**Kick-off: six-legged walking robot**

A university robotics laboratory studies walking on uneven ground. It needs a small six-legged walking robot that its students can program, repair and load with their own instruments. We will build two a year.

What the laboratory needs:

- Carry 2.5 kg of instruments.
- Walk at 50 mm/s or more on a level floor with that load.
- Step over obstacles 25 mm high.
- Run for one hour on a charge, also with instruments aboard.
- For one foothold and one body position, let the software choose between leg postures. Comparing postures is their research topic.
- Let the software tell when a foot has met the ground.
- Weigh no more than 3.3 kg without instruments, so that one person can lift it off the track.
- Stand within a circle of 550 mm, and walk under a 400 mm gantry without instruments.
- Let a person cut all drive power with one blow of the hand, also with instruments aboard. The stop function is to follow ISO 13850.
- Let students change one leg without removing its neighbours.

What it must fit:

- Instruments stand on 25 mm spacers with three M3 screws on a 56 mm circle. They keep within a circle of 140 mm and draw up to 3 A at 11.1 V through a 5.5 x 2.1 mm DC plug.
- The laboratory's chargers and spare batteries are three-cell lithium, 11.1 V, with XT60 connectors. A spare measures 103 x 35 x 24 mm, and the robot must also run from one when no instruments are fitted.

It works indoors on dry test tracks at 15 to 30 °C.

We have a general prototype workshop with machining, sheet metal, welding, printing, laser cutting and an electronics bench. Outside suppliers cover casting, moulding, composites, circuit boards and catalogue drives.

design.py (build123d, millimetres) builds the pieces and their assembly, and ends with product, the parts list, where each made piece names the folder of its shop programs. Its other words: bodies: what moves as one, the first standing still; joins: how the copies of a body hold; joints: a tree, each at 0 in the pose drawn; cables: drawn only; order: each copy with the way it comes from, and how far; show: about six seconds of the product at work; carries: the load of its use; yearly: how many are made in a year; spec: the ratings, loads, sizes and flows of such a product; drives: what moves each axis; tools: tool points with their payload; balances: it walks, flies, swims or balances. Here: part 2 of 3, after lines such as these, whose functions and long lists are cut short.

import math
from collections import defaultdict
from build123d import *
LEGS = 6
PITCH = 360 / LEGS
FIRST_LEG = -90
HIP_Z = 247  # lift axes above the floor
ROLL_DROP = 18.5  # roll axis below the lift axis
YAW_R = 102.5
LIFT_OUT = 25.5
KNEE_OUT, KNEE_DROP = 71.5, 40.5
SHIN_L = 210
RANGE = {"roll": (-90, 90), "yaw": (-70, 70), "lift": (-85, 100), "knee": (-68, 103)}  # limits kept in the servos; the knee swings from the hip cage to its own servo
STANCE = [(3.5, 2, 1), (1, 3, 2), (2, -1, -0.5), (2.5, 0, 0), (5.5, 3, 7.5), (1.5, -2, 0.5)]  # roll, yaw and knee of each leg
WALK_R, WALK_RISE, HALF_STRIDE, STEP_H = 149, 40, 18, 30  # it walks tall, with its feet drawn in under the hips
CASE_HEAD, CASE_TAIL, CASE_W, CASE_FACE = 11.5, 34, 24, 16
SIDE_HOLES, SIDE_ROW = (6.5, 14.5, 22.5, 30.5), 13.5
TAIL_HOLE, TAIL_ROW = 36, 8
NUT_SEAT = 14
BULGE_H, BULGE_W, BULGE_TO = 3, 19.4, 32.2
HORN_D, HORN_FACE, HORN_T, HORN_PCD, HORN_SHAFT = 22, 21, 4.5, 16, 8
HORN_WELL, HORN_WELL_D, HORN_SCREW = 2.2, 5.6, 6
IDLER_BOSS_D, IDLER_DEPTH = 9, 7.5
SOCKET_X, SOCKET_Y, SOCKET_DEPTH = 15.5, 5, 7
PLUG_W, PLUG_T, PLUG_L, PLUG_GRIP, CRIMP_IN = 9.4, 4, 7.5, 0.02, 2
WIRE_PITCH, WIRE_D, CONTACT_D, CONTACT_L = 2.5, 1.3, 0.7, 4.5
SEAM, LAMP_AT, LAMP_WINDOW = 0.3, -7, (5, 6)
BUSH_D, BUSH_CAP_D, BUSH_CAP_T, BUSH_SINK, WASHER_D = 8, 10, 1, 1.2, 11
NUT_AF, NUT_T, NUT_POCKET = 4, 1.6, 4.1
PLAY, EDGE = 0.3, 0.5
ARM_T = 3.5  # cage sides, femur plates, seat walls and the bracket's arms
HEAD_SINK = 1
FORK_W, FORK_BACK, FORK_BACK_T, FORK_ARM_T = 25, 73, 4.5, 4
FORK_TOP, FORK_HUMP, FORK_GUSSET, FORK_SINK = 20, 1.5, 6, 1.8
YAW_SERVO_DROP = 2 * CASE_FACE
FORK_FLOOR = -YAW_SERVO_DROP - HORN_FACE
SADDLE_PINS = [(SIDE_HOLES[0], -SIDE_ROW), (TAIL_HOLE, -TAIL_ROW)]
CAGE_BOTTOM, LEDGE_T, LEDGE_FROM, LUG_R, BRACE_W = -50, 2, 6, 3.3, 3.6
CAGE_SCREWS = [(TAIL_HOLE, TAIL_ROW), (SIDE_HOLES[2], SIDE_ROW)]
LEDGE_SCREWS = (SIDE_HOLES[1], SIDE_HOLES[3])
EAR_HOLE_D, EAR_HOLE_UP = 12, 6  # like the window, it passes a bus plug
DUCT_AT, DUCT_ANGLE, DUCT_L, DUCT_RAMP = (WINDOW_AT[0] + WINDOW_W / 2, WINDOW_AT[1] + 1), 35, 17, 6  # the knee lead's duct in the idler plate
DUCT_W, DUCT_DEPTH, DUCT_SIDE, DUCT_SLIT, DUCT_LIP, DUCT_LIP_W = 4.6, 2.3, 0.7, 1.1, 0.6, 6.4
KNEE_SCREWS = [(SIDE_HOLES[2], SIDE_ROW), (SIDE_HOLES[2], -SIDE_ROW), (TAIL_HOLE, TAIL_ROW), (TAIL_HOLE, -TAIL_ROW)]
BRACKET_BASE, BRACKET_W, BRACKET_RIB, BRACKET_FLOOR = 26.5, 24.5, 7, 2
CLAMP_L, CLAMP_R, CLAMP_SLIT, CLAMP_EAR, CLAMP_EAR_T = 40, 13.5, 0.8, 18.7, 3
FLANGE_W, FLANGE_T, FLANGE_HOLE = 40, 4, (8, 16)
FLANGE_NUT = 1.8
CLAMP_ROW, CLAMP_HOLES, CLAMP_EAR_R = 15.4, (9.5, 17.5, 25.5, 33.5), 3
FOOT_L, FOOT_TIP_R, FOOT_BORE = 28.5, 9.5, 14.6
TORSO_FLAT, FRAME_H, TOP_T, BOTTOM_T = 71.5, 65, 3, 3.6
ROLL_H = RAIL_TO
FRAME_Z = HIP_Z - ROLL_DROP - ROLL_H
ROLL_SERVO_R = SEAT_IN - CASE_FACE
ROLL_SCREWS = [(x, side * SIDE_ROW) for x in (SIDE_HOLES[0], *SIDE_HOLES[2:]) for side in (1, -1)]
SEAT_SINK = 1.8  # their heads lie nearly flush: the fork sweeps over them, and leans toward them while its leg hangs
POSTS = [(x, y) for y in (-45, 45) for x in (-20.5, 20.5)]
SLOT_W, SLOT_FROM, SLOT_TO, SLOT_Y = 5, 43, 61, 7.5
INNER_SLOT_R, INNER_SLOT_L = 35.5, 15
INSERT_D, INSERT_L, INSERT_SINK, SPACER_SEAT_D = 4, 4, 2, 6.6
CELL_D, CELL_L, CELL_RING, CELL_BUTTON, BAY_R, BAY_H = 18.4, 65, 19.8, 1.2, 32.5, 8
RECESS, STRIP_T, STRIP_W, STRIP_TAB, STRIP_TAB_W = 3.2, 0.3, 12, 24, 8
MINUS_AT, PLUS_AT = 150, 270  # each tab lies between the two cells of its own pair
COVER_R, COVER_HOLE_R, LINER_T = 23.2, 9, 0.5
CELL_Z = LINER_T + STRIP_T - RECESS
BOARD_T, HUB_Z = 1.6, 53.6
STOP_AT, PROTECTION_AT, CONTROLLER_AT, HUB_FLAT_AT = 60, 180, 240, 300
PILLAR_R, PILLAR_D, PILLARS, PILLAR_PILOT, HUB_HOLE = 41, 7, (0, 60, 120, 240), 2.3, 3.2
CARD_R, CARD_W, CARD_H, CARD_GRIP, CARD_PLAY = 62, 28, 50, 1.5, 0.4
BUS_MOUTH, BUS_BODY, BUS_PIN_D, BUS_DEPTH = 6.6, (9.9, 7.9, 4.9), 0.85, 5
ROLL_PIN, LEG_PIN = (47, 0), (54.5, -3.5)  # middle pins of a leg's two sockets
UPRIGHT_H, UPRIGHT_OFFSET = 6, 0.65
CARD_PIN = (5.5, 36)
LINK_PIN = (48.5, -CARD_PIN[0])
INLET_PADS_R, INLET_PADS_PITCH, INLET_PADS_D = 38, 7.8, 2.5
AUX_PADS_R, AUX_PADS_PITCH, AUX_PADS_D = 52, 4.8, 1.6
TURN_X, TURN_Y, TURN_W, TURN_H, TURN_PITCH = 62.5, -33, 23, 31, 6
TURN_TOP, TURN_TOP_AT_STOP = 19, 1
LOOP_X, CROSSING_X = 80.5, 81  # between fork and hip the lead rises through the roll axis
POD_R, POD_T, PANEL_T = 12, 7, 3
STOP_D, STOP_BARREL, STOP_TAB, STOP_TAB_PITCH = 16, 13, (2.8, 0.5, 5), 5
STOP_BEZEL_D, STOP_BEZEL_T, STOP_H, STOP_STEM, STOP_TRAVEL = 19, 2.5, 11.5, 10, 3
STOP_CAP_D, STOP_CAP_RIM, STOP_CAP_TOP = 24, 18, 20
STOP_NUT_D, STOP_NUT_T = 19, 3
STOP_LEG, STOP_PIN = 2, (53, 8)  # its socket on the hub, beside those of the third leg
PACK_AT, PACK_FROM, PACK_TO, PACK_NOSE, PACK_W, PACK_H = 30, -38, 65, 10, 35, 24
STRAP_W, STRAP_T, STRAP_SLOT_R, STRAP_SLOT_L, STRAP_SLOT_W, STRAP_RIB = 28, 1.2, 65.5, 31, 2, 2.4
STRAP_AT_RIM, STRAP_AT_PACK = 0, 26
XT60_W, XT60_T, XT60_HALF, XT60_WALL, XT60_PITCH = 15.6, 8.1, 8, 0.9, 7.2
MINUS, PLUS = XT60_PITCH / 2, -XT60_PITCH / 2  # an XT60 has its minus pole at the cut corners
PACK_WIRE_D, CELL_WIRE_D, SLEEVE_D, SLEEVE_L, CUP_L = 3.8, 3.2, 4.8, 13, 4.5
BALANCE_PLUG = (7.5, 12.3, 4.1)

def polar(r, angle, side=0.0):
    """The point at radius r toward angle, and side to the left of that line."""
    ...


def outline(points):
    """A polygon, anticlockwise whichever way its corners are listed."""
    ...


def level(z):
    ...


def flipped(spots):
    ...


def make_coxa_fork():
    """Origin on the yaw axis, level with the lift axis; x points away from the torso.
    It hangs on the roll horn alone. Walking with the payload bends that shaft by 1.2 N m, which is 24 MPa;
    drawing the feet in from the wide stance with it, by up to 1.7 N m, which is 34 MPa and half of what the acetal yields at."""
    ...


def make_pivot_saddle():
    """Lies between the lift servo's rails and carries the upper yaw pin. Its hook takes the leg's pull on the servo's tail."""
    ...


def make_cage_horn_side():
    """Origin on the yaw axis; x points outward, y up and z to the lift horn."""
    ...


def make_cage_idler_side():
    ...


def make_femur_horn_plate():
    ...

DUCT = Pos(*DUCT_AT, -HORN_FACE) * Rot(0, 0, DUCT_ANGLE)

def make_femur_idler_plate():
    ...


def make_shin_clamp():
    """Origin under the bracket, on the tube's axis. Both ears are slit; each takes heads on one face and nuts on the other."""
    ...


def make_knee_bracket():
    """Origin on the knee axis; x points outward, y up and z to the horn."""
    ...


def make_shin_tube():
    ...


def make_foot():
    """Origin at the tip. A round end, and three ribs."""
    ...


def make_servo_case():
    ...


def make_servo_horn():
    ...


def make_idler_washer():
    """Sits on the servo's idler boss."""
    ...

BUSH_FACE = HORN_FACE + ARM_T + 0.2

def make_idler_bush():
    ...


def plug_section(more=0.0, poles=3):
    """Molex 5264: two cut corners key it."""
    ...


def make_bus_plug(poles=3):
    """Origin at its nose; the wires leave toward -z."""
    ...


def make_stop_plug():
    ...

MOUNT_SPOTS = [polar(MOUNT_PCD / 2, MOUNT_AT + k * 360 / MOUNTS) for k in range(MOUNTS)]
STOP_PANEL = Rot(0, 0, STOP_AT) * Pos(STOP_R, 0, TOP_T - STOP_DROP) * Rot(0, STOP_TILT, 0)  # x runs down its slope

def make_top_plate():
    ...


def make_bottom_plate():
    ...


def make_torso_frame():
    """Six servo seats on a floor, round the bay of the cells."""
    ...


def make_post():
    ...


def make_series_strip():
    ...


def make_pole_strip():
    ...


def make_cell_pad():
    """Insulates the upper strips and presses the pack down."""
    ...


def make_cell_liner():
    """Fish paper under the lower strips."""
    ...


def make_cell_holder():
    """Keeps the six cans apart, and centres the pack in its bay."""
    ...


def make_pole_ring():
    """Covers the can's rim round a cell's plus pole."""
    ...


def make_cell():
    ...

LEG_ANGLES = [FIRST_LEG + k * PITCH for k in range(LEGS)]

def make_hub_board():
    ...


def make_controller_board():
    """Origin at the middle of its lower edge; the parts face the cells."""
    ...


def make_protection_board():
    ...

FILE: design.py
def make_bus_socket(poles=3):
    """Origin on the board, in the middle of its pins; the mouth looks toward -x."""
    width, depth, height = BUS_BODY
    with BuildPart() as socket:
        with Locations((depth / 2 - BUS_MOUTH, 0, height / 2)):
            Box(depth, width + (poles - 3) * WIRE_PITCH, height)
        with BuildSketch(Plane((-BUS_MOUTH, 0, height / 2), x_dir=(0, 0, 1), z_dir=(1, 0, 0))):
            add(plug_section(poles=poles))
        extrude(amount=BUS_DEPTH, mode=Mode.SUBTRACT)
        with BuildSketch():
            with GridLocations(1, WIRE_PITCH, 1, poles):
                Circle(CONTACT_D / 2)
        extrude(amount=-BOARD_T - 1.2)
    return socket.part


def make_stop_socket():
    return make_bus_socket(poles=2)


def make_upright_socket():
    """Origin on the board, at its middle pin."""
    width, _, height = BUS_BODY
    with BuildPart() as socket:
        with Locations((UPRIGHT_OFFSET, 0, UPRIGHT_H / 2)):
            Box(height, width, UPRIGHT_H)
        with BuildSketch(level(UPRIGHT_H)):
            with Locations((UPRIGHT_OFFSET, 0)):
                add(plug_section())
        extrude(amount=-BUS_DEPTH, mode=Mode.SUBTRACT)
        with BuildSketch():
            with GridLocations(1, WIRE_PITCH, 1, 3):
                Circle(CONTACT_D / 2)
        extrude(amount=-BOARD_T - 1.2)
    return socket.part


STOP_FOOT = STOP_H - 3  # top of the stem's foot, inside the switch


def make_stop_switch():
    """Origin on the panel's face. The barrel is threaded M16 x 1, and ends in the two solder tabs of its opening contact."""
    r, bezel, bore, floor = STOP_D / 2, STOP_BEZEL_D / 2, STOP_STEM / 2 + 0.1, STOP_FOOT - STOP_TRAVEL - 1.1
    with BuildPart() as body:
        with BuildSketch(Plane.XZ):
            add(outline([(0, -STOP_BARREL), (r - EDGE, -STOP_BARREL), (r, EDGE - STOP_BARREL), (r, 0), (bezel, 0), (bezel, STOP_BEZEL_T - EDGE), (bezel - EDGE, STOP_BEZEL_T), (r, STOP_BEZEL_T),
                         (r, STOP_H), (bore, STOP_H), (bore, STOP_FOOT + 0.05), (bore + 1, STOP_FOOT + 0.05), (bore + 1, floor), (0, floor)]))
        revolve(axis=Axis.Z)
        with BuildSketch(level(-STOP_BARREL)):
            with GridLocations(1, STOP_TAB_PITCH, 1, 2):
                Rectangle(*STOP_TAB[:2])
        extrude(amount=-STOP_TAB[2])
    return body.part


def make_stop_button():
    """The switch's stem and its mushroom, standing out. Struck, it latches; only a turn lets it out again."""
    r, stem, under = STOP_CAP_D / 2, STOP_STEM / 2, STOP_H + STOP_TRAVEL
    with BuildPart() as button:
        with BuildSketch(Plane.XZ):
            with BuildLine():
                Polyline((0, STOP_CAP_TOP), (0, STOP_FOOT - 1), (stem + 1, STOP_FOOT - 1), (stem + 1, STOP_FOOT), (stem, STOP_FOOT), (stem, under), (r - 2, under), (r, under + 1.5), (r, STOP_CAP_RIM))
                TangentArc((0, STOP_CAP_TOP), (r, STOP_CAP_RIM), tangent=(1, 0))
            make_face()
        revolve(axis=Axis.Z)
    return button.part


def make_stop_nut():
    """Ring nut M16 x 1, with four slots for its tube key."""
    with BuildPart() as nut:
        with BuildSketch():
            Circle(STOP_NUT_D / 2)
            Circle(STOP_D / 2, mode=Mode.SUBTRACT)
        extrude(amount=STOP_NUT_T)
        with PolarLocations(STOP_D / 2, 4):
            Box(4, 2, 2, mode=Mode.SUBTRACT)
    return nut.part


def xt60_section(less=0.0):
    """XT60: two cut corners key it."""
    w, t = XT60_W / 2 - less, XT60_T / 2 - less
    return outline([(-t, -w), (t, -w), (t, w - 2.5), (t - 2.5, w), (2.5 - t, w), (-t, w - 2.5)])


def make_xt60_female():
    """Origin at its shoulder; the nose points to +z."""
    with BuildPart() as plug:
        with BuildSketch():
            add(xt60_section())
        extrude(amount=-XT60_HALF)
        with BuildSketch():
            add(xt60_section(XT60_WALL - PLUG_GRIP))
        extrude(amount=XT60_HALF - 0.5)
        with BuildSketch(level(-XT60_HALF)):  # solder cups
            with Locations((0, PLUS), (0, MINUS)):
                Circle(PACK_WIRE_D / 2 + PLUG_GRIP)
        extrude(amount=-CUP_L)
    return plug.part


def make_xt60_male():
    """Origin at its mouth, which looks toward -z."""
    with BuildPart() as plug:
        with BuildSketch():
            add(xt60_section())
        extrude(amount=2 * XT60_HALF)
        with BuildSketch():
            add(xt60_section(XT60_WALL))
        extrude(amount=XT60_HALF, mode=Mode.SUBTRACT)
        with Locations(*[(s * XT60_T / 2, -1, 1.5 * XT60_HALF) for s in (1, -1)]):  # finger grips
            Box(2 * SEAM, XT60_W - 6, XT60_HALF - 3, mode=Mode.SUBTRACT)
    return plug.part


def make_sleeve():
    """Shrunk over a solder cup and its wire."""
    with BuildPart() as sleeve:
        with BuildSketch():
            Circle(SLEEVE_D / 2)
            Circle(PACK_WIRE_D / 2, mode=Mode.SUBTRACT)
        extrude(amount=-SLEEVE_L)
    return sleeve.part


def make_balance_plug():
    """JST XH, four poles. Origin under its rear face; the wires leave toward -x."""
    length, _, thickness = BALANCE_PLUG
    with BuildPart() as plug:
        Box(*BALANCE_PLUG, align=(Align.MIN, Align.CENTER, Align.MIN))
        for x in (0, length):
            with BuildSketch(Plane.YZ.offset(x)):
                with Locations((0, thickness / 2)):
                    with GridLocations(WIRE_PITCH, 1, 4, 1):
                        Rectangle(1.7, 2)
            extrude(amount=CRIMP_IN, both=True, mode=Mode.SUBTRACT)
    return plug.part


def make_barrel_plug():
    """DC plug 5.5 x 2.1. Origin at its tip."""
    with BuildPart() as plug:
        with BuildSketch(Plane.XZ):
            add(outline([(1.05, 0), (2.75, 0), (2.75, 9.5), (4.5, 9.5), (4.5, 22), (3.2, 28), (0, 28), (0, 9), (1.05, 9)]))
        revolve(axis=Axis.Z)
        with BuildSketch(Plane.XZ):  # ribs of the bend guard
            with Locations(*[(4.5 - k / 3, 23 + 1.6 * k) for k in range(3)]):
                Rectangle(1.6, 0.7)
        revolve(axis=Axis.Z, mode=Mode.SUBTRACT)
    return plug.part


def make_top_pack():
    with BuildPart() as pack:
        with BuildSketch(Plane.XZ) as side:
            add(outline([(PACK_FROM, 0), (PACK_TO, 0), (PACK_TO, PACK_H), (PACK_FROM + PACK_NOSE, PACK_H), (PACK_FROM, PACK_H - 9)]))
            fillet(side.vertices(), 4)
        extrude(amount=PACK_W / 2, both=True)
        fillet([e for face in pack.faces().filter_by(Axis.Y) for e in face.edges()], 2.5)
    return pack.part


def band(side, plan):
    """A strap along the points (y, z) of side, mitred at each, whose middle follows the points (x, y) of plan."""
    ways = [(Vector(*b) - Vector(*a)).normalized() for a, b in zip(side, side[1:])]
    normals = [Vector(-w.Y, w.X) for w in ways]
    skins = [(a + b) * (STRAP_T / 2 / (1 + a.dot(b))) for a, b in zip(normals[:1] + normals, normals + normals[-1:])]
    upper, lower = ([tuple(Vector(*p) + skin * s)[:2] for p, skin in zip(side, skins)] for s in (1, -1))
    with BuildPart() as strap:
        with BuildSketch(Plane.YZ):
            add(outline(upper + lower[::-1]))
        extrude(amount=TORSO_FLAT, both=True)
        with BuildSketch():
            add(outline([(x + STRAP_W / 2, y) for x, y in plan] + [(x - STRAP_W / 2, y) for x, y in plan[::-1]]))
        extrude(amount=2 * PACK_H, both=True, mode=Mode.INTERSECT)
    return strap.part


STRAP_RIM, STRAP_UNDER, STRAP_SIDE = TORSO_FLAT + STRAP_T / 2, -TOP_T - STRAP_RIB - STRAP_T / 2, PACK_W / 2


def make_inner_strap():
    """Loops round the rim, and lies on the pack."""
    one, two = STRAP_T / 2, 1.5 * STRAP_T + 0.05
    return band([(-56, one), (-STRAP_SLOT_R, one), (-STRAP_SLOT_R, STRAP_UNDER), (-STRAP_RIM, STRAP_UNDER), (-STRAP_RIM, one), (1.5 - STRAP_RIM, two),
                 (-52, two), (-42, two + 1.5), (-STRAP_SIDE - 0.5, PACK_H - 0.6), (2 - STRAP_SIDE, PACK_H + one), (STRAP_SIDE - 4, PACK_H + one)],
                [(STRAP_AT_RIM, -75), (STRAP_AT_RIM, -64), (14, -52), (STRAP_AT_PACK, -STRAP_SIDE), (STRAP_AT_PACK, STRAP_SIDE)])


def make_outer_strap():
    """Threaded through the far rim, drawn over the inner strap and pressed on it; both ends stand free."""
    one, two = STRAP_T / 2, 1.5 * STRAP_T
    return band([(-62, 8), (-46, 17), (-30, 24), (-STRAP_SIDE, PACK_H + two), (STRAP_SIDE - 4, PACK_H + two), (STRAP_SIDE + 1, PACK_H), (STRAP_SLOT_R - 1.5, 2), (STRAP_SLOT_R, one),
                 (STRAP_SLOT_R, STRAP_UNDER), (STRAP_RIM, STRAP_UNDER), (STRAP_RIM, one), (STRAP_SLOT_R + 1.5, 3), (61, 7.5), (59, 18), (63, 30)],
                [(STRAP_AT_PACK - 4, -70), (STRAP_AT_PACK, -STRAP_SIDE), (STRAP_AT_PACK, STRAP_SIDE), (STRAP_AT_RIM, 57), (STRAP_AT_RIM, 75)])


# ---------------------------------------------------------------- standard parts


def cap_screw(d, length, head, key):
    with BuildPart() as screw:
        with BuildSketch(Plane.XZ):
            add(outline([(0, -length), (0.38 * d, -length), (d / 2, 0.12 * d - length), (d / 2, 0), (head / 2, 0), (head / 2, 0.9 * d), (head / 2 - 0.08 * d, d), (0, d)]))
        revolve(axis=Axis.Z)
        with BuildSketch(level(d)):
            RegularPolygon(key / 2, 6, major_radius=False)
        extrude(amount=-0.55 * d, mode=Mode.SUBTRACT)
    return screw.part


def pan_screw(d, length, head, height, point):
    with BuildPart() as screw:
        with BuildSketch(Plane.XZ):
            tip = 0.1 * d if point > d / 2 else 0.38 * d
            add(outline([(0, -length), (tip, -length), (d / 2, point - length), (d / 2, 0), (head / 2, 0), (head / 2, height / 2), (0.32 * head, height), (0, height)]))
        revolve(axis=Axis.Z)
        with BuildSketch(level(height)):
            Rectangle(0.5 * head, 0.12 * head)
            Rectangle(0.12 * head, 0.5 * head)
        extrude(amount=-0.55 * height, mode=Mode.SUBTRACT)
    return screw.part


def make_insert():
    with BuildPart() as insert:
        with BuildSketch():
            Circle(INSERT_D / 2)
            Circle(1.5, mode=Mode.SUBTRACT)
        extrude(amount=-INSERT_L)
    return insert.part


def make_nut():
    with BuildPart() as nut:
        with BuildSketch():
            RegularPolygon(NUT_AF / 2, 6, major_radius=False)
            Circle(1, mode=Mode.SUBTRACT)
        extrude(amount=NUT_T)
    return nut.part


# ---------------------------------------------------------------- where everything stands

TORSO = Pos(0, 0, FRAME_Z)
DECK = TORSO * Pos(0, 0, FRAME_H + TOP_T) * Rot(0, 0, PACK_AT)
SIDEWAYS, OVER = Rot(90, 0, 0), Rot(180, 0, 0)
X, Y, Z = Vector(1, 0, 0), Vector(0, 1, 0), Vector(0, 0, 1)


def at(frame, *point):
    return list((frame * Pos(*point)).position)


def way(frame, direction):
    return list((frame * Pos(direction)).position - frame.position)


def leg_frames(k):
    """Seat, fork, hip, femur and shin of leg k, and its four angles. The lift angle is the one that sets the foot on the floor."""
    roll, yaw, knee = STANCE[k]
    seat = TORSO * Pos(0, 0, ROLL_H) * Rot(0, 0, LEG_ANGLES[k])
    fork = seat * Rot(roll, 0, 0) * Pos(YAW_R, 0, ROLL_DROP)
    hip, lift = fork * Rot(0, 0, yaw), 0.0
    for _ in range(6):
        femur = hip * Pos(LIFT_OUT, 0, 0) * Rot(0, -lift, 0)
        shin = femur * Pos(KNEE_OUT, 0, -KNEE_DROP) * Rot(0, -knee, 0)
        lift -= math.degrees((at(shin, 0, 0, FOOT_TIP_R - SHIN_L)[2] - FOOT_TIP_R) / (KNEE_OUT + 10))
    return seat, fork, hip, femur, shin, {"roll": roll, "yaw": yaw, "lift": lift, "knee": knee}


FRAMES = [leg_frames(k) for k in range(LEGS)]
places, bodies = defaultdict(list), {"torso": []}
joins, joints, drives, order, cables = [], [], [], [], []


def fit(piece, body, place):
    """Adds a copy, and gives its name."""
    places[piece].append(place)
    bodies.setdefault(body, []).append(name := f"{piece}-{len(places[piece])}")
    return name


def step(copies, frame=None, direction=None, travel=15):
    copies = [copies] if isinstance(copies, str) else copies
    return {"put": copies, "from": way(frame, direction), "travel": travel} if frame else {"put": copies}


def group(name, steps):
    order.append({"group": name, "steps": steps})
    return "@" + name


def plug_in(socket, body, place, depth, piece="Bus plug"):
    """The step for a plug, in the socket whose mouth is at place and looks toward -z."""
    plug = fit(piece, body, place * Pos(0, 0, depth))
    joins.append([plug, socket, "press"])  # a friction lock and sprung contacts
    return step(plug, place, -Z, depth + 1)


def servo(name, body, frame, moves, horn_frame, nuts, sockets=(), later=()):
    """A servo, made ready with its nuts (x, y, side) and the plugs of its sockets.
    Gives its group, and the steps for the plugs that go in later, once their leads are threaded."""
    case, horn = fit("Servo case", body, frame), fit("Servo horn", moves, horn_frame)
    centre = fit("Horn centre screw", moves, horn_frame * Pos(0, 0, HORN_FACE - HORN_WELL))
    steps, rows = [step([case, horn]), step(centre, frame, Z, 10)], defaultdict(list)
    for x, y, side in nuts:
        angle = 0 if x == TAIL_HOLE else math.copysign(90, y)
        rows[angle].append(fit("Nut M2", body, frame * Pos(x, y, NUT_SEAT - NUT_T if side > 0 else -NUT_SEAT) * Rot(0, 0, angle)))
    steps += [step(row, frame * Rot(0, 0, angle), X, 6) for angle, row in rows.items()]
    plugs = [plug_in(case, body, frame * Pos(SOCKET_X, s * SOCKET_Y, -CASE_FACE), SOCKET_DEPTH) for s in (*sockets, *later)]
    # Stall torque and free speed at 12 V. Rated by heat: 0.5 A in the 8 ohm winding is 2 W, which warms the case by about 25 K
    drives.append({"joint": name, "by": [case, horn], "rated": 0.5, "peak": 1.5, "speed": 354, "brake": False})
    return group(name + " servo", steps + plugs[:len(sockets)]), [plug | {"travel": 25} for plug in plugs[len(sockets):]]


def screws(piece, body, frame, spots, z):
    """Screws that bear at z and are driven along -z of the frame. Those of the legs get a removable thread lock that suits plastics."""
    return step([fit(piece, body, frame * Pos(x, y, z)) for x, y in spots], frame, Z)


def horn_screws(piece, body, frame, grip):
    return screws(piece, body, frame, [polar(HORN_PCD / 2, 90 * k) for k in range(4)], HORN_FACE + grip)


def idler(body, frame):
    """The steps for an idler's washer, and for its bush and screw."""
    return [step(fit("Idler washer", body, frame), frame, -Z, 5)], [step(fit("Idler bush", body, frame), frame, -Z, 8), screws("Screw M3x10", body, frame * OVER, [(0, 0)], BUSH_FACE - BUSH_SINK)]


def wire(d, finish, path):
    """One wire through (body, point) pairs."""
    points = [Vector(*p) for _, p in path]
    runs = [(b - a).normalized() for a, b in zip(points, points[1:])]
    ways = [(a + b).normalized() for a, b in zip(runs[:1] + runs, runs + runs[-1:])]
    cables.append({"d": d, "finish": finish, "through": [[body, list(p), list(w)] for (body, _), p, w in zip(path, points, ways)]})


def lead(*stretches):
    """The three wires of a bus lead. A stretch is a body, its frame and rows of (middle wire, step to the next wire)."""
    for k in (-1, 0, 1):
        wire(WIRE_D, "black plastic", [(body, at(frame, *(Vector(*p) + Vector(*s) * k))) for body, frame, rows in stretches for p, s in rows])


def fixed_wire(d, finish, *stretches):
    wire(d, finish, [("torso", at(frame, *p)) for frame, points in stretches for p in points])


# Torso
bottom = fit("Bottom plate", "torso", TORSO * Pos(0, 0, -BOTTOM_T))
order += [step(bottom), step([fit("Post", "torso", TORSO * Pos(x, y)) for x, y in POSTS], TORSO, Z),
          screws("Screw M3x10", "torso", TORSO * OVER, POSTS, BOTTOM_T), step(fit("Torso frame", "torso", TORSO), TORSO, Z, 70)]

# Cells: the pair at 0 and 60 degrees stands upside down, so that the strips put three parallel pairs in series; a wire is soldered to each strip
CARD, GUARD = [TORSO * Rot(0, 0, a) * Plane((CARD_R, 0, HUB_Z - CARD_H - 0.2), x_dir=(0, -1, 0), z_dir=(-1, 0, 0)).location for a in (CONTROLLER_AT, PROTECTION_AT)]
cell_places = [TORSO * Pos(*polar(CELL_RING, k * PITCH), CELL_Z) * (Pos(0, 0, CELL_L) * OVER if k < 2 else Pos()) for k in range(LEGS)]
cells = [fit("Cell", "torso", place) for place in cell_places]
rings = [fit("Pole ring", "torso", place * Pos(0, 0, CELL_L - CELL_BUTTON)) for place in cell_places]
under, above = TORSO * Pos(0, 0, CELL_Z - STRIP_T), TORSO * Pos(0, 0, CELL_Z + CELL_L)
holders = [fit("Cell holder", "torso", place) for place in (TORSO * Pos(0, 0, CELL_Z), above * OVER)]
minus_end, plus_end = under * Rot(0, 0, MINUS_AT - PITCH / 2), above * Rot(0, 0, PLUS_AT - PITCH / 2)
strips = {fit("Series strip", "torso", under * Rot(0, 0, 4 * PITCH)): (4, 5, 0, 1), fit("Pole strip", "torso", minus_end): (2, 3),
          fit("Series strip", "torso", above): (0, 1, 2, 3), fit("Pole strip", "torso", plus_end): (4, 5)}
low_strips, high_strips = list(strips)[:2], list(strips)[2:]
liner, pad = fit("Cell liner", "torso", minus_end * Pos(0, 0, -LINER_T)), fit("Cell pad", "torso", plus_end * Pos(0, 0, STRIP_T))
joins += [[strip, cells[k], "weld"] for strip, welded in strips.items() for k in welded]  # steel on steel: four spot welds a pole, made in pairs across the slit
joins += [[holder, cell, "glue"] for holder in holders for cell in cells]
joins += [[a, b, "glue"] for a, b in (*zip(rings, cells), *((liner, strip) for strip in low_strips), *((pad, strip) for strip in high_strips))]  # self-adhesive
pack = group("cell pack", [step(holders[0]), step(cells, TORSO, Z), step(holders[1], TORSO, Z), step(rings[2:], TORSO, Z), step(rings[:2], TORSO, -Z),
                           step(high_strips, TORSO, Z), step(low_strips, TORSO, -Z), step(pad, TORSO, Z), step(liner, TORSO, -Z)])
order += [step(pack, TORSO, Z, 70), step(fit("Protection board", "torso", GUARD), TORSO, Z, 70)]  # wired together, they go down together

for k, (seat, fork, *_) in enumerate(FRAMES):
    upright = Pos(ROLL_SERVO_R, 0, 0) * Rot(0, 90, 0)
    ready, _ = servo(f"roll {k + 1}", "torso", seat * upright, f"coxa {k + 1}", fork * Pos(-YAW_R, 0, -ROLL_DROP) * upright, [(x, y, 1) for x, y in ROLL_SCREWS], (-1,))
    order += [step(ready, TORSO, Z, 70), screws("Screw M2x8", "torso", seat * upright, ROLL_SCREWS, CASE_FACE + ARM_T - SEAT_SINK)]

# Boards
HUB = TORSO * Pos(0, 0, HUB_Z + BOARD_T)

BUS_MOUTH_AT = Plane((-BUS_MOUTH, 0, BUS_BODY[2] / 2), x_dir=(0, 0, 1), z_dir=(1, 0, 0)).location


def socket_on(board, piece, place):
    socket = fit(piece, "torso", place)
    joins.append([socket, board, "solder"])
    return socket, step(socket, place, Z, 5)


controller = fit("Controller board", "torso", CARD)
card_socket_at = CARD * Pos(*CARD_PIN, BOARD_T) * Rot(0, 0, 90)
card_socket, soldered = socket_on(controller, "Bus socket", card_socket_at)
order.append(step(group("controller", [step(controller), soldered, plug_in(card_socket, "torso", card_socket_at * BUS_MOUTH_AT, BUS_DEPTH)]), TORSO, Z, 70))
hub = fit("Hub board", "torso", TORSO * Pos(0, 0, HUB_Z))
hub_steps, roll_plugs, leg_plugs = [step(hub)], [], []
for angle in LEG_ANGLES:
    for plugs, place in ((roll_plugs, HUB * Rot(0, 0, angle) * Pos(*ROLL_PIN)), (leg_plugs, HUB * Rot(0, 0, angle) * Pos(*LEG_PIN) * Rot(0, 0, 90))):
        socket, soldered = socket_on(hub, "Bus socket", place)
        hub_steps.append(soldered)
        plugs.append(plug_in(socket, "torso", place * BUS_MOUTH_AT, BUS_DEPTH))
STOP_SOCKET = HUB * Rot(0, 0, LEG_ANGLES[STOP_LEG]) * Pos(*STOP_PIN) * Rot(0, 0, -90)
stop_socket, soldered = socket_on(hub, "Stop socket", STOP_SOCKET)
hub_steps.append(soldered)
LINK = TORSO * Rot(0, 0, CONTROLLER_AT) * Pos(*LINK_PIN, HUB_Z) * Rot(0, 180, 0)
socket, soldered = socket_on(hub, "Upright socket", LINK)
hub_steps += [soldered, plug_in(socket, "torso", LINK * Pos(UPRIGHT_OFFSET, 0, UPRIGHT_H) * OVER, BUS_DEPTH)]
# The controller's lead is plugged in just before the hub comes down
order += [step(group("hub", hub_steps), TORSO, Z, 30), screws("Board screw", "torso", HUB, [polar(PILLAR_R, a) for a in PILLARS], 0), *roll_plugs]

# Legs
for k, (seat, fork, hip, femur, shin, angles) in enumerate(FRAMES):
    n = k + 1
    coxa_body, hip_body, femur_body, shin_body = (f"{link} {n}" for link in ("coxa", "hip", "femur", "shin"))
    for joint, on, moves, frame, point, axis in (("roll", "torso", coxa_body, seat, (FORK_BACK, 0, 0), X), ("yaw", coxa_body, hip_body, hip, (0, 0, FORK_FLOOR), Z),
                                                 ("lift", hip_body, femur_body, femur, (0, 0, 0), -Y), ("knee", femur_body, shin_body, shin, (0, 0, 0), -Y)):
        joints.append({"name": f"{joint} {n}", "type": "hinge", "on": on, "moves": moves, "at": at(frame, *point), "axis": way(frame, axis),
                       "range": [round(end - angles[joint], 1) for end in RANGE[joint]]})

    roll_horn = fork * Pos(ROLL_SERVO_R - YAW_R, 0, -ROLL_DROP) * Rot(0, 90, 0)
    order += [step(fit("Coxa fork", coxa_body, fork), fork, X), horn_screws("Screw M2x6", coxa_body, roll_horn, FORK_BACK_T - FORK_SINK),
              {"put": [fit("Pivot saddle", hip_body, hip)], "path": [way(hip, Z * -6), way(hip, X * 30)]}]

    lying = Pos(0, 0, -YAW_SERVO_DROP) * OVER
    yaw_case, lift_case, side = hip * lying, hip * SIDEWAYS * Pos(LIFT_OUT, 0, 0) * Rot(0, 0, 180), hip * SIDEWAYS
    ledge_spots = [(x, s * SIDE_ROW) for x in LEDGE_SCREWS for s in (1, -1)]
    yaw_servo, _ = servo(f"yaw {n}", hip_body, yaw_case, coxa_body, fork * lying, [(x, y, 1) for x, y in ledge_spots], (1, -1))
    lift_servo, (from_yaw, to_knee) = servo(f"lift {n}", hip_body, lift_case, femur_body, femur * SIDEWAYS, [(x, y, s) for x, y in CAGE_SCREWS + SADDLE_PINS for s in (1, -1)], later=(1, -1))
    sunk = CASE_FACE + ARM_T - HEAD_SINK
    block = group(f"hip block {n}", [step(yaw_servo), step(lift_servo, hip, Z), step(fit("Cage horn side", hip_body, side), side, Z, 20), step(fit("Cage idler side", hip_body, side), side, -Z, 20),
                                     screws("Screw M2x8", hip_body, lift_case, CAGE_SCREWS, sunk), screws("Screw M2x8", hip_body, lift_case * OVER, flipped(CAGE_SCREWS), sunk),
                                     screws("Screw M2x6", hip_body, yaw_case, ledge_spots, CASE_FACE + LEDGE_T), from_yaw])  # that plug comes out through the cage's upper opening
    order += [step(block, hip, X, 45), horn_screws("Screw M2x8", coxa_body, fork * lying, FORK_ARM_T),
              screws("Screw M2x12", hip_body, lift_case, SADDLE_PINS, sunk), screws("Screw M2x12", hip_body, lift_case * OVER, flipped(SADDLE_PINS), sunk), leg_plugs[k]]

    plates, bracket = femur * SIDEWAYS, shin * SIDEWAYS
    knee_case = plates * Pos(KNEE_OUT, -KNEE_DROP, 0) * Rot(0, 0, 90)
    knee_servo, (from_lift,) = servo(f"knee {n}", femur_body, knee_case, shin_body, bracket, [(x, y, s) for x, y in KNEE_SCREWS for s in (1, -1)], later=(-1,))
    washer, bush = idler(hip_body, lift_case)
    # The knee lead is threaded through the loose idler plate and pressed into its duct; both of its plugs go in once the plate is on
    order += [step(fit("Femur horn plate", femur_body, plates), plates, Z), horn_screws("Screw M2x8", femur_body, plates, ARM_T), step(knee_servo, plates, -Z, 20),
              screws("Screw M2x8", femur_body, knee_case, KNEE_SCREWS, CASE_FACE + ARM_T), *washer, step(fit("Femur idler plate", femur_body, plates), plates, -Z),
              screws("Screw M2x8", femur_body, knee_case * OVER, KNEE_SCREWS, CASE_FACE + ARM_T), *bush, to_knee, from_lift]

    sole = shin * Pos(0, 0, -BRACKET_BASE)
    clamp, tube, foot = fit("Shin clamp", shin_body, sole), fit("Shin tube", shin_body, sole), fit("Foot", shin_body, shin * Pos(0, 0, -SHIN_L))
    joins += [[clamp, tube, "clamp"], [foot, tube, "press"]]
    steps = [step(clamp), step(tube, sole, -Z, CLAMP_L + 5)]
    across, used = [sole * Rot(0, 0, a) * Rot(0, 90, 0) for a in (0, 180)], (CLAMP_HOLES[0], CLAMP_HOLES[-1])
    steps += [step([fit("Nut M2", shin_body, a * Pos(z, CLAMP_ROW, CLAMP_EAR_T)) for z in used], a, Z) for a in across]
    steps += [screws("Screw M2x8", shin_body, a, [(z, -CLAMP_ROW) for z in used], CLAMP_EAR_T) for a in across]
    corners = [(sx * FLANGE_HOLE[0], sy * FLANGE_HOLE[1]) for sx in (1, -1) for sy in (1, -1)]
    steps += [step([fit("Nut M2", shin_body, sole * Pos(x, y, FLANGE_NUT - FLANGE_T - NUT_T)) for x, y in corners], sole, -Z, 3), step(fit("Knee bracket", shin_body, bracket), sole, Z),
              screws("Screw M2x6", shin_body, sole, corners, BRACKET_FLOOR), step(foot, sole, -Z, 25)]
    washer, bush = idler(femur_body, knee_case)
    order += [*washer, step(group(f"shin {n}", steps), shin, -Z, 30), horn_screws("Screw M2x6", shin_body, bracket, ARM_T - HEAD_SINK), *bush]

    # One lead runs from the hub to the roll servo, and one chain from the hub to yaw, lift and knee: the hip block is built with its lead, and plugged in last.
    # Each wire ends on its crimp, inside the plug, and every lead is wired pin to pin: 1 ground, 2 supply, 3 data. The loops at hip and femur take up the joints' ranges.
    flat, turned, stacked, close = (0, WIRE_PITCH, 0), (0, -WIRE_PITCH, 0), (0, 0, WIRE_PITCH), 1.5
    out, crimp = CASE_FACE + PLUG_L - SOCKET_DEPTH - CRIMP_IN, BUS_MOUTH + PLUG_L - BUS_DEPTH - CRIMP_IN
    back, hub_level, tunnel, groove = ROLL_SERVO_R - out, HUB_Z + BOARD_T + BUS_BODY[2] / 2 - ROLL_H, -CASE_W / 2 - 0.9, CASE_FACE + ARM_T - 0.9
    in_duct = WIRE_D / 2 + 0.05 - DUCT_DEPTH
    roll_in = [((x, -SOCKET_Y, z - SOCKET_X), turned) for x, z in ((back, 0), (35, 0.2), (32, 1.9), (30.7, 6))]
    half_turn = [((30.5, -2.3, 7), (1.1, 1.1, 0)), ((30.5, -3.1, 2), (close, 0, 0)), ((30.5, -4, -3), (1.2, -1.2, 0))]  # of the roll lead, behind its servo
    # The 4 mm between the two hip servos allow a fixed bend of little over two diameters
    yaw_out, yaw_in = ([((SOCKET_X, s * SOCKET_Y, out - YAW_SERVO_DROP), row), ((SOCKET_X - 1.4, s * SOCKET_Y, tunnel - 1.4), row), ((SOCKET_X - 5, s * 6, tunnel), (0, s * 2, 0)),
                        ((3, s * 7.5, tunnel), (0, s * close, 0))] for s, row in ((1, flat), (-1, turned)))
    yaw_out += [((x, 7.5, tunnel - z), (0, close, 0)) for x, z in ((-6, 0.2), (-12, 1))]
    lead(("torso", seat, [((ROLL_PIN[0] - crimp, 0, hub_level), flat), ((36, 0, hub_level - 0.1), flat), ((32.3, -0.5, hub_level - 1.8), (0, 2, 0)), ((30.7, -1.5, 12), (0, close, 0)), *half_turn, *roll_in[::-1]]))
    # The chain's first lead is 240 long, and free from the hub's plug to the tunnel. It is dressed to one full turn and a loop beside the fork, and passes to the leg on the roll axis.
    # Turn and loop give as the hip yaws, and where an arm of the fork pushes them aside.
    abreast, at_stop = (close, 0, 0), k == STOP_LEG + 1
    past_rim = [((56.5, -21, hub_level + 0.3), (1.7, 0.6, 0)), ((60, -28.5, hub_level + 0.5), (1.4, 0.6, 0))]
    under_stop = [((56.8, -19.3, hub_level - 0.8), (1.5, 0.7, 0)), ((58.6, -21.3, 14.5), (1.3, 0.7, 0)), ((60.5, -24, 6.5), (1.2, 0.8, 0.3)), ((62, -30, 1.5), abreast)]  # down through the hub's notch
    turn_z = (TURN_TOP_AT_STOP if at_stop else TURN_TOP) - TURN_H / 2
    service_turn = [((TURN_X + TURN_PITCH * a / 360, TURN_Y - TURN_W / 2 * math.sin(math.radians(a)), turn_z + TURN_H / 2 * math.cos(math.radians(a))), abreast) for a in range(30, 360, 45)]
    high_loop = [(71, -38, 18), (75.5, -44.5, 11), (79, -43.5, 1), (LOOP_X, -35, -8), (LOOP_X, -20, -15)]
    low_loop = [(72, -38, 0.5), (77, -44.5, -3.5), (80, -42.5, -11), (LOOP_X, -28, -16)]
    lead(("torso", seat, [*[((LEG_PIN[0], LEG_PIN[1] - crimp - y, hub_level), (WIRE_PITCH, 0, 0)) for y in (0, 3.5)], *(under_stop if at_stop else past_rim), *service_turn,
                          *[(p, (1.4, 0.3, 0.3)) for p in (low_loop if at_stop else high_loop)], ((LOOP_X, -4.5, -13), (1.2, -0.7, 0.6))]),
         (coxa_body, fork, [((CROSSING_X - YAW_R, 0, -ROLL_DROP), (0.6, -1.1, -0.9))]),
         (hip_body, hip, [((-11, -1, tunnel - 0.2), (-0.7, -1.4, 0)), ((-2.5, -6.8, tunnel), (-0.3, -close, 0)), *yaw_in[::-1]]))
    lead((hip_body, hip, [*yaw_out, ((-16, 10, -19), (0, close, 0)), ((-11, 14, -25), (0, 0, close)), ((2, 14, -27), (0, 0.3, close)), ((9, 14.3, -26), (-1, 0.3, 1.1)),
                          ((11.8, 17.2, -22), (-close, 0, 0.3)), ((11, groove, -17), (-close, 0, 0)), ((10.3, groove + 0.4, -12.5), (-close, 0, 0.5)), ((10, 19.3, -8.7), (-close, 0, 1.5)), ((10, 17.8, -5.7), (-0.8, 0, 2.3)),
                          ((LIFT_OUT - SOCKET_X, out, -SOCKET_Y), stacked)]))
    lead((hip_body, hip, [((LIFT_OUT - SOCKET_X, out, SOCKET_Y), stacked), ((LIFT_OUT - SOCKET_X - 0.5, 18, SOCKET_Y), stacked), ((8.5, 22.5, SOCKET_Y - 2), stacked)]),
         (femur_body, femur, [((-12, 27, -7), (-0.8, 0, 1.5)), ((3, 28, -13), (0, 0, 2.2)), ((19, 27.5, -17), (0, 0, 2.4)), ((28, 25.6, -16.1), (-0.3, 0, 1.5))]),
         (femur_body, plates * DUCT, [((x, 0, z), (0, 1.35, 0)) for x, z in ((-2.5, in_duct), (0, in_duct), (DUCT_L - 3, in_duct), (DUCT_L - 1, in_duct), (DUCT_L + 1.5, in_duct + 0.7), (DUCT_L + 4, 1.3), (DUCT_L + 5.5, 6))]),
         (femur_body, femur, [((57, 8.5, 3.5), (-0.9, 0.2, 1.2)), ((60, 3, 8), (-1, 0, 1.1)), ((65.5, 3.5, 11), (-0.4, 0, close)), ((69.8, 9.5, 11.3), (0.4, 0, close)), ((71.3, 16.5, 9.5), (1.3, 0.2, 0.9)),
                              ((KNEE_OUT, 22.7, EAR_HOLE_UP), (close, 0, 0)), ((KNEE_OUT + 0.5, 28.5, -3), (close, 0, 0)),
                              ((KNEE_OUT + 3, 27, -17), (close, 0, 0)), ((KNEE_OUT + SOCKET_Y, 21.5, SOCKET_X - KNEE_DROP + 1.3), (WIRE_PITCH, 0, 0)), ((KNEE_OUT + SOCKET_Y, out, SOCKET_X - KNEE_DROP), (WIRE_PITCH, 0, 0))]))

# Top plate. A payload bolts to its three M3 inserts on 25 mm spacers, in the top pack's place. It keeps within the deck's outline, which leaves the stop free
top = fit("Top plate", "torso", TORSO * Pos(0, 0, FRAME_H))
inserts = [fit("Insert M3", "torso", TORSO * Pos(*spot, FRAME_H + TOP_T - INSERT_SINK)) for spot in MOUNT_SPOTS]
joins += [[insert, top, "press"] for insert in inserts]  # set in hot
STOP = TORSO * Pos(0, 0, FRAME_H) * STOP_PANEL
switch, button, stop_nut = fit("Stop switch", "torso", STOP), fit("Stop button", "stop button", STOP), fit("Stop nut", "torso", STOP * Pos(0, 0, -PANEL_T - STOP_NUT_T))
joints.append({"name": "stop", "type": "slide", "on": "torso", "moves": "stop button", "at": at(STOP, 0, 0, STOP_H), "axis": way(STOP, -Z), "range": [0, STOP_TRAVEL]})
deck = group("deck", [step(top), step(inserts, TORSO, Z, 6), step([switch, button], STOP, Z, 25), step(stop_nut, STOP, -Z, 20)])
# The stop's lead is plugged in just before the deck comes down
order += [plug_in(stop_socket, "torso", STOP_SOCKET * BUS_MOUTH_AT, BUS_DEPTH, "Stop plug"), step(deck, TORSO, Z, 30), screws("Screw M3x10", "torso", TORSO, POSTS, FRAME_H + TOP_T)]

# Top pack
top_pack, inner_strap, outer_strap = (fit(piece, "torso", DECK) for piece in ("Top pack", "Inner strap", "Outer strap"))
PAIR = DECK * Plane((-7, -25, 24), x_dir=(-0.16, -0.98, 0.09), z_dir=(0.56, -0.17, -0.81)).location
pack_plug, robot_plug = fit("XT60 female", "torso", PAIR), fit("XT60 male", "torso", PAIR)
PARKED = DECK * Plane((29, 28, XT60_T / 2), x_dir=(0, 0, -1), z_dir=(1, 0, 0)).location  # the cells' plug lies behind the top pack
BARREL = DECK * Plane((44.5, 22.6, 0.3), z_dir=(-0.08, 0, 1)).location
BALANCE = DECK * Pos(-10, 41, 0)
cell_plug, barrel, balance_plug = fit("XT60 female", "torso", PARKED), fit("Barrel plug", "torso", BARREL), fit("Balance plug", "torso", BALANCE)
pack_sleeves, cell_sleeves = ([fit(piece, "torso", place * Pos(0, pole, -XT60_HALF)) for piece, pole in (("Red sleeve", PLUS), ("Black sleeve", MINUS))] for place in (PAIR, PARKED))
joins += [[sleeve, plug, "press"] for plug, sleeves in ((pack_plug, pack_sleeves), (cell_plug, cell_sleeves)) for sleeve in sleeves]  # shrunk on
joins += [[inner_strap, top, "tie"], [outer_strap, top, "tie"], [inner_strap, top_pack, "tie"], [outer_strap, inner_strap, "tie"]]  # looped, and closed by hooks and loops
joins.append([pack_plug, robot_plug, "press"])  # held by its sprung pins
order += [step(cell_plug, TORSO, Z), step(cell_sleeves, PARKED, -Z, 6), step(top_pack, TORSO, Z, 30), step(balance_plug, TORSO, Z), {"put": [inner_strap], "in_place": "threaded"}, {"put": [outer_strap], "in_place": "threaded"},
          step(robot_plug, DECK, -Y, 10), step(pack_plug, PAIR, -Z), step(pack_sleeves, PAIR, -Z, 6), step(barrel, TORSO, Z)]

# Supply and signals
#   Sources, 11.1 V: the six 18650 cells behind their protection board with thermistor (30 A), or the top pack (55 A). Each ends in an XT60 socket
#     on the deck, which goes on the robot's one XT60 plug or on the charger. Drawing that plug makes the whole robot dead.
#   Bus rail 11.1 V, 30 A: XT60 plug, pads J1, fuse F1, transistor Q1. Q1's gate is held on through the stop's opening contact (1 mA), its two-wire lead
#     and socket J2: the struck stop, a drawn plug or a broken wire cuts all drives. Turned free, it restarts the controller, which leaves the torque off until told.
#     The voltage detector U1 opens it below 9.8 V until a pack of over 10.9 V is on; the controller calls for unloading at 10.5 V, and sits the robot down at 10.2 V.
#   Roll servos: fuses F3 to F8, sockets J3 to J8, a lead each, 1.5 A at stall.
#   Yaw, lift and knee: fuses F13 to F18, sockets J13 to J18, one three-wire chain a leg, about 1 A in the walk with payload.
#     These twelve resettable fuses hold 1.5 A and are sure to trip at the 3 A that plugs and wires bear for good; they pass the 4.5 A of three
#     stalled servos for a few seconds only. Driver, potentiometer and thermistor are in the servo.
#   Controller: 1 A fuse F9, socket J9, 0.2 A; it makes 5 V for the bus buffer and 3.3 V for the radio processor and the inertial sensor.
#   Payload: up to 3 A, 4 A fuse F10, pads J10, 11.1 V on the barrel plug.
#   The most that can last at 11.1 V, with the payload at its 3 A: 6 x (3 + 1.4) + 3 + 0.2 = 29.6 A.
BLACK, RED = "black rubber", "#e0381e rubber"
INLET_PADS, AUX_PADS, GUARD_SIDE, CUSP = HUB * Rot(0, 0, HUB_FLAT_AT), HUB * Rot(0, 0, FIRST_LEG), TORSO * Rot(0, 0, PROTECTION_AT), TORSO * Rot(0, 0, MINUS_AT)
for finish, pole, loop in ((BLACK, MINUS, [(PACK_FROM, -10, 11), (-49, -12, 10), (-59, -11, 16), (-62, -9, 27), (-56, -10, 40), (-45, -13, 46), (-32, -18, 45.5)]),
                           (RED, PLUS, [(PACK_FROM, -9, 4), (-46, -6, 7), (-54, 0, 24), (-49, -2, 42), (-38, -9, 51), (-25, -17, 51)])):
    fixed_wire(PACK_WIRE_D, finish, (DECK, loop), (PAIR, [(0, pole, -XT60_HALF - z) for z in (SLEEVE_L + 1, SLEEVE_L - 2, CUP_L)]))
for finish, n in (("red plastic", -1.5), ("yellow plastic", -0.5), ("blue plastic", 0.5), ("black plastic", 1.5)):  # balance lead
    fixed_wire(1.4, finish, (DECK, [(x, y, z - 1.5 * n) for x, y, z in ((PACK_FROM, 2, 10), (-43, 4, 12), (-45, 10, 17), (-41, 19, 17))] + [(-32 - n, 31 + n, 11 - n)]),
               (BALANCE, [(x, n * WIRE_PITCH, z) for x, z in ((-9, 4), (-3, 2.2), (CRIMP_IN, 2))]))
for s, pole, finish in ((1, PLUS, RED), (-1, MINUS, BLACK)):
    fixed_wire(PACK_WIRE_D, "#b8283a rubber", (PAIR, [(0, pole, 2 * XT60_HALF), (0, pole, 2 * XT60_HALF + 2)]),
               (INLET_PADS, [(32.5 - s / 2, 2.3 + 2 * s, 15.5 + s), (INNER_SLOT_R, 1.9 + 2.4 * s, 10.5), (INLET_PADS_R - 0.5, s * 3.3 + 0.7, 3.5), (INLET_PADS_R, s * INLET_PADS_PITCH / 2, 0)]))
    fixed_wire(2.8, finish, (AUX_PADS, [(AUX_PADS_R - s * AUX_PADS_PITCH / 2, SLOT_Y, 0), (AUX_PADS_R - s * 1.6, SLOT_Y, 11)]),
               (DECK, [(-20, -46 + 1.5 * s, 20), (-16 - 1.2 * s, -39 + s, 34), (-2, -22, 44 + 1.5 * s), (20, 0, 45 + 1.5 * s), (36 + s / 2, 16, 39 + 1.8 * s)]), (BARREL, [(s * 1.4, 0, 31), (s * 1.4, 0, 28)]))
    high = 44 - 2 * s  # the cells' lead leaves the protection board between two servos, and rises between two cells
    fixed_wire(CELL_WIRE_D, finish, (GUARD_SIDE, [(CARD_R - BOARD_T, 0, high), (45, 0, high), (36, -3, high)]),
               (CUSP, [(28.8, 8, high + 0.5), (27.3, 1.5 - 1.7 * s, high + 4.5), (27 - s, -1.5 * s, 56), (27.3 - 2 * s, 0, FRAME_H + TOP_T)]),
               (PARKED, [(-3.5, -3 + pole * 0.7, -36.5), (-1.8, -0.8 + pole, -29), *[(0, pole, -XT60_HALF - z) for z in (SLEEVE_L + 1, SLEEVE_L - 2, CUP_L)]]))
tab_r, tap_r = STRIP_TAB + 2, CELL_RING + 2.5
neck = [(30, 8.5), (35, 3.5), (42, 0.5), (CARD_R - BOARD_T, 0)]  # under the bus leads, and between two servos to the protection board
fixed_wire(3, RED, (TORSO, [(*polar(r, PLUS_AT - a), z) for r, a, z in ((tab_r, 0, CELL_Z + CELL_L), (tab_r, 0, 44), (tab_r, 0, 30), (28, 9, 21), (31.2, 22, 19.3), (31.2, 38, 19.3), (30.5, 57, 19.3))]),
           (GUARD_SIDE, [(*p, 19.3) for p in neck]))
fixed_wire(3, BLACK, (CUSP, [(tab_r, 0, CELL_Z), (tab_r, 0, 4), (27, 2.5, 11)]), (GUARD_SIDE, [(*p, 13.8) for p in flipped(neck)]))
fixed_wire(1.2, "yellow plastic", (CUSP, [(tap_r, 0, CELL_Z + CELL_L), (tap_r, 0, 48), (24.5, 1.5, 39), (28, 8, 37)]), (GUARD_SIDE, [(36, -3, 37.5), (45, 0, 37.5), (CARD_R - BOARD_T, 4, 38)]))
fixed_wire(1.2, "blue plastic", (TORSO, [(*polar(r, PLUS_AT - a), z) for r, a, z in ((tap_r, 0, CELL_Z), (tap_r + 1, 0, 9), (27, 8, 16), (30.5, 22, 16.5), (30.5, 38, 16.5), (30.5, 55, 16.5))]),
           (GUARD_SIDE, [(*p, 16.5) for p in neck]))
for z in (32, 33.5):  # thermistor, taped to a cell
    fixed_wire(1, "white plastic", (GUARD_SIDE, [(CELL_RING + CELL_D / 2, 0, z), (40, -1.5, z), (52, -7, z + 2), (CARD_R - BOARD_T, -9, z + 4)]))
STOP_SIDE = TORSO * Rot(0, 0, STOP_AT)
for s in (1, -1):  # the stop's lead drops through the hub's notch and hangs in a loop, so that the deck can be raised to reach its plug
    fixed_wire(WIRE_D, "red plastic", (STOP_SOCKET, [(-crimp - x, s * WIRE_PITCH / 2, BUS_BODY[2] / 2) for x in (0, 2.5)]),
               (STOP_SIDE, [(58.3 + 0.3 * s, -10 - 0.7 * s, 57.2 + 0.2 * s), (60.6 + 0.7 * s, -10.2 - 0.4 * s, 53), (60.8 + 0.8 * s, -10.5, 40), (61 + 0.8 * s, -8, 29), (61.5 + 0.8 * s, -2, 25.5), (61 + 0.8 * s, 2.5 + s, 31), (59.5, s * STOP_TAB_PITCH / 2, 42)]),
               (STOP, [(STOP_TAB[0] / 2, s * STOP_TAB_PITCH / 2, 1 - STOP_BARREL - STOP_TAB[2])]))
lead(("torso", LINK, [((UPRIGHT_OFFSET, 0, UPRIGHT_H - BUS_DEPTH + PLUG_L - CRIMP_IN + z), (0, WIRE_PITCH, 0)) for z in (0, 5)]),
     ("torso", card_socket_at, [((x, 0, z), (0, WIRE_PITCH, 0)) for x, z in ((-21, 12.7), (-25.5, 12.9), (-28.8, 11.7), (-30.2, 8.6), (-28.8, 5.5), (-25.5, 4.3), (-21, 4.4), (-16, 4.3), (-11, 2.7), (BUS_DEPTH - BUS_MOUTH - PLUG_L + CRIMP_IN, BUS_BODY[2] / 2))]))


def foot_at(k, ahead=0, turn=0, rise=WALK_RISE):
    """The moves of leg k that put its foot on the walking circle, ahead (toward -y) or turned round the torso, with the torso risen.
    Roll and yaw share the way sideways."""
    out, side = (a + b for a, b in zip(polar(WALK_R, turn), polar(ahead, -90 - LEG_ANGLES[k])))
    out, down = out - YAW_R, HIP_Z - ROLL_DROP - FOOT_TIP_R + rise
    roll = math.atan2(side / 2, down)
    side, down = side * math.cos(roll) - down * math.sin(roll), side * math.sin(roll) + down * math.cos(roll) + ROLL_DROP
    along, thigh, shank, dip = math.hypot(out, side) - LIFT_OUT, math.hypot(KNEE_OUT, KNEE_DROP), SHIN_L - FOOT_TIP_R, math.atan2(KNEE_DROP, KNEE_OUT)
    bend = math.acos((along**2 + down**2 - thigh**2 - shank**2) / (2 * thigh * shank))
    lift = dip - math.atan2(down, along) + math.atan2(shank * math.sin(bend), thigh + shank * math.cos(bend))
    angles = {"roll": roll, "yaw": math.atan2(side, out), "lift": lift, "knee": math.pi / 2 - dip - bend}
    return {f"{joint} {k + 1}": round(math.degrees(angle) - FRAMES[k][-1][joint], 1) for joint, angle in angles.items()}


def tripod(first=0, raised=0, ahead=0, turn=0):
    """One tripod raised, or set down forward or round, while the other pushes back."""
    move = {}
    for k in range(LEGS):
        move |= foot_at(k, ahead, turn, WALK_RISE - raised) if k % 2 == first else foot_at(k, -ahead, -turn)
    return move


# On three feet with the payload no joint then holds more than its rated 0.5 N m, nor more than 0.3 (a fifth of stall) as the root mean square of a whole step.
drawing_in = [foot_at(k, rise=rise) | foot_at(k + LEGS // 2, rise=rise) for k in range(LEGS // 2) for rise in (-STEP_H / 2, 0)]
gait = [tripod(first, **phase) for swing in ({"ahead": HALF_STRIDE}, {"ahead": HALF_STRIDE}, {"turn": 8}) for first in (0, 1) for phase in ({"raised": STEP_H}, swing)]
leaning = [move for first in (0, 1) for move in (tripod(first, STEP_H), *({f"roll {k + 1}": roll for k in range(first, LEGS, 2)} for roll in (20, -20)), tripod(first, STEP_H), tripod())]
feeling = [{"lift 1": 55, "knee 1": 60, "yaw 1": 35}, {"roll 1": 45, "yaw 1": -35}, tripod()]
show = [{"move": move, "seconds": seconds} for moves, seconds in ((drawing_in, 0.25), ([tripod()], 0.7), (gait, 0.3), (leaning, 0.3), (feeling, 0.7)) for move in moves]

if __name__ == "__main__":
    def copies(name, shape):
        return [shape.located(place) for place in places[name]]

    assembly = Compound(children=[
        *copies("Bottom plate", make_bottom_plate()),  # Bottom plate
        *copies("Torso frame", make_torso_frame()),  # Torso frame
        *copies("Top plate", make_top_plate()),  # Top plate
        *copies("Post", make_post()),  # Post
        *copies("Coxa fork", make_coxa_fork()),  # Coxa fork
        *copies("Pivot saddle", make_pivot_saddle()),  # Pivot saddle
        *copies("Cage horn side", make_cage_horn_side()),  # Cage horn side
        *copies("Cage idler side", make_cage_idler_side()),  # Cage idler side
        *copies("Femur horn plate", make_femur_horn_plate()),  # Femur horn plate
        *copies("Femur idler plate", make_femur_idler_plate()),  # Femur idler plate
        *copies("Shin clamp", make_shin_clamp()),  # Shin clamp
        *copies("Knee bracket", make_knee_bracket()),  # Knee bracket
        *copies("Shin tube", make_shin_tube()),  # Shin tube
        *copies("Foot", make_foot()),  # Foot
        *copies("Servo case", make_servo_case()),  # Servo case
        *copies("Servo horn", make_servo_horn()),  # Servo horn
        *copies("Idler washer", make_idler_washer()),  # Idler washer
        *copies("Idler bush", make_idler_bush()),  # Idler bush
        *copies("Cell", make_cell()),  # Cell
        *copies("Series strip", make_series_strip()),  # Series strip
        *copies("Pole strip", make_pole_strip()),  # Pole strip
        *copies("Cell pad", make_cell_pad()),  # Cell pad
        *copies("Cell liner", make_cell_liner()),  # Cell liner
        *copies("Cell holder", make_cell_holder()),  # Cell holder
        *copies("Pole ring", make_pole_ring()),  # Pole ring
        *copies("Hub board", make_hub_board()),  # Hub board
        *copies("Controller board", make_controller_board()),  # Controller board
        *copies("Protection board", make_protection_board()),  # Protection board
        *copies("Bus socket", make_bus_socket()),  # Bus socket

        *copies("Upright socket", make_upright_socket()),  # Upright socket
        *copies("Bus plug", make_bus_plug()),  # Bus plug
        *copies("Stop switch", make_stop_switch()),  # Stop switch
        *copies("Stop button", make_stop_button()),  # Stop button
        *copies("Stop nut", make_stop_nut()),  # Stop nut
        *copies("Stop socket", make_stop_socket()),  # Stop socket
        *copies("Stop plug", make_stop_plug()),  # Stop plug
        *copies("XT60 female", make_xt60_female()),  # XT60 female
        *copies("XT60 male", make_xt60_male()),  # XT60 male
        *copies("Red sleeve", make_sleeve()),  # Red sleeve
        *copies("Black sleeve", make_sleeve()),  # Black sleeve
        *copies("Barrel plug", make_barrel_plug()),  # Barrel plug
        *copies("Balance plug", make_balance_plug()),  # Balance plug
        *copies("Top pack", make_top_pack()),  # Top pack
        *copies("Inner strap", make_inner_strap()),  # Inner strap
        *copies("Outer strap", make_outer_strap()),  # Outer strap
        *copies("Screw M2x6", cap_screw(2, 6, 3.8, 1.5)),  # Screw M2x6
        *copies("Screw M2x8", cap_screw(2, 8, 3.8, 1.5)),  # Screw M2x8
        *copies("Screw M2x12", cap_screw(2, 12, 3.8, 1.5)),  # Screw M2x12
        *copies("Screw M3x10", cap_screw(3, 10, 5.5, 2.5)),  # Screw M3x10
        *copies("Horn centre screw", pan_screw(2.5, HORN_SCREW, 5, 2.1, 0.3)),  # Horn centre screw
        *copies("Board screw", pan_screw(2.9, 9.5, 5.5, 2.4, 2.3)),  # Board screw
        *copies("Insert M3", make_insert()),  # Insert M3
        *copies("Nut M2", make_nut()),  # Nut M2
    ])

SERVO = "Dynamixel AX-12A bus servo, 12 V, 1.5 N m, 254:1 spur gears, potentiometer and driver inside"
STOP_SWITCH = "emergency stop switch for a 16 mm panel hole, red mushroom of 24, push to latch and turn to release, 1 NC, 30 V 1 A"
BLACK_PLA = {"material": "PLA", "finish": "#17181a plastic"}
STEEL = {"finish": "stainless steel"}


def thread(d, pitch, start, end):
    return {"male": False, "d": d, "pitch": pitch, "from": start, "to": end}


product = {
    "name": "Six-legged walking robot",
    "yearly": 2,
    "pieces": {
        **{name: {"folder": name.lower().replace(" ", "_"), **BLACK_PLA} for name in
           ("Bottom plate", "Torso frame", "Top plate", "Coxa fork", "Pivot saddle", "Cage horn side", "Cage idler side", "Femur horn plate", "Femur idler plate", "Shin clamp")},
        "Post": {"folder": "post", "material": "acetal (POM)", "finish": "white plastic"},
        "Series strip": {"folder": "series_strip", "material": "steel DC01", "finish": "nickel"},  # both are cut from strip that comes plated
        "Pole strip": {"folder": "pole_strip", "material": "steel DC01", "finish": "nickel"},
        "Cell holder": {"folder": "cell_holder", "material": "PETG", "finish": "black plastic"},
        "Cell liner": {"folder": "cell_liner", "material": "card", "finish": "#2f4f46 card"},  # fish paper
        "Cell pad": {"folder": "cell_pad", "material": "foam", "finish": "black foam"},
        "Hub board": {"folder": "hub_board", "material": "FR4", "finish": "#1f5a2c plastic"},
        "Controller board": {"folder": "controller_board", "material": "FR4", "finish": "black plastic"},
        "Servo case": {"bought": SERVO, "finish": "#222428 plastic", "material": "PC", "grams": 52,  # its M3 thread is a steel nut in the idler boss
                       "threads": [thread(3, 0.5, [0, 0, -CASE_FACE - BULGE_H], [0, 0, IDLER_DEPTH - CASE_FACE - BULGE_H])]},
        "Servo horn": {"bought": SERVO, "finish": "#222428 plastic", "material": "acetal (POM)", "grams": 2.3,  # its M2 threads are steel nuts in the moulding
                       "threads": [thread(2.5, 0.45, [0, 0, HORN_FACE - HORN_WELL], [0, 0, HORN_FACE - HORN_WELL - HORN_SCREW - 1.5]),
                                   *[thread(2, 0.4, [*polar(HORN_PCD / 2, 90 * k), HORN_FACE], [*polar(HORN_PCD / 2, 90 * k), HORN_FACE - HORN_T]) for k in range(4)]]},
        "Knee bracket": {"bought": "Robotis FP04-F2 hinge frame", "finish": "#2b2c40 plastic", "material": "PC", "grams": 8},
        "Idler bush": {"bought": "Robotis BPF-BU idler bush", "finish": "#33292f plastic", "material": "acetal (POM)", "grams": 0.3},
        "Idler washer": {"bought": "Robotis BPF-WA idler washer", "finish": "#222428 plastic", "material": "acetal (POM)", "grams": 0.2},
        "Shin tube": {"bought": "carbon fibre tube 15 x 13, 175 long", "finish": "#121214 plastic", "material": "carbon fibre", "grams": 12},
        "Foot": {"bought": "rubber pole tip for a 15 mm tube", "finish": "black rubber", "material": "rubber", "grams": 6},
        "Cell": {"bought": "lithium-ion cell 18650, 3.7 V 3 Ah 15 A, in a sleeved, nickel-plated steel can", "finish": "#6b4a3a plastic", "material": "steel DC01", "grams": 48},
        "Pole ring": {"bought": "self-adhesive fish paper insulating ring, 17.5 x 9 x 0.3", "finish": "#2f4f46 card", "material": "card", "grams": 0.1},
        "Protection board": {"bought": "3S lithium-ion protection board with balancer and thermistor, 11.1 V 30 A", "finish": "#1f5a2c plastic", "material": "FR4", "grams": 8},
        "Top pack": {"bought": "lithium polymer pack 3S, 11.1 V 2.2 Ah 25C, with balance lead", "finish": "#0b4fc4 plastic", "material": "PVC", "grams": 175},
        "Inner strap": {"bought": "hook-and-loop strap 28 x 130", "finish": "#1b1b20 fabric", "material": "fabric", "grams": 2},
        "Outer strap": {"bought": "hook-and-loop strap 28 x 190", "finish": "#1b1b20 fabric", "material": "fabric", "grams": 3},
        "Bus plug": {"bought": "Molex 5264 plug, 3 poles at 2.5, crimped", "finish": "white plastic", "material": "PA6", "grams": 0.4},
        "Bus socket": {"bought": "Molex 5268 angled socket, 3 poles at 2.5", "finish": "white plastic", "material": "PA6", "grams": 0.4},
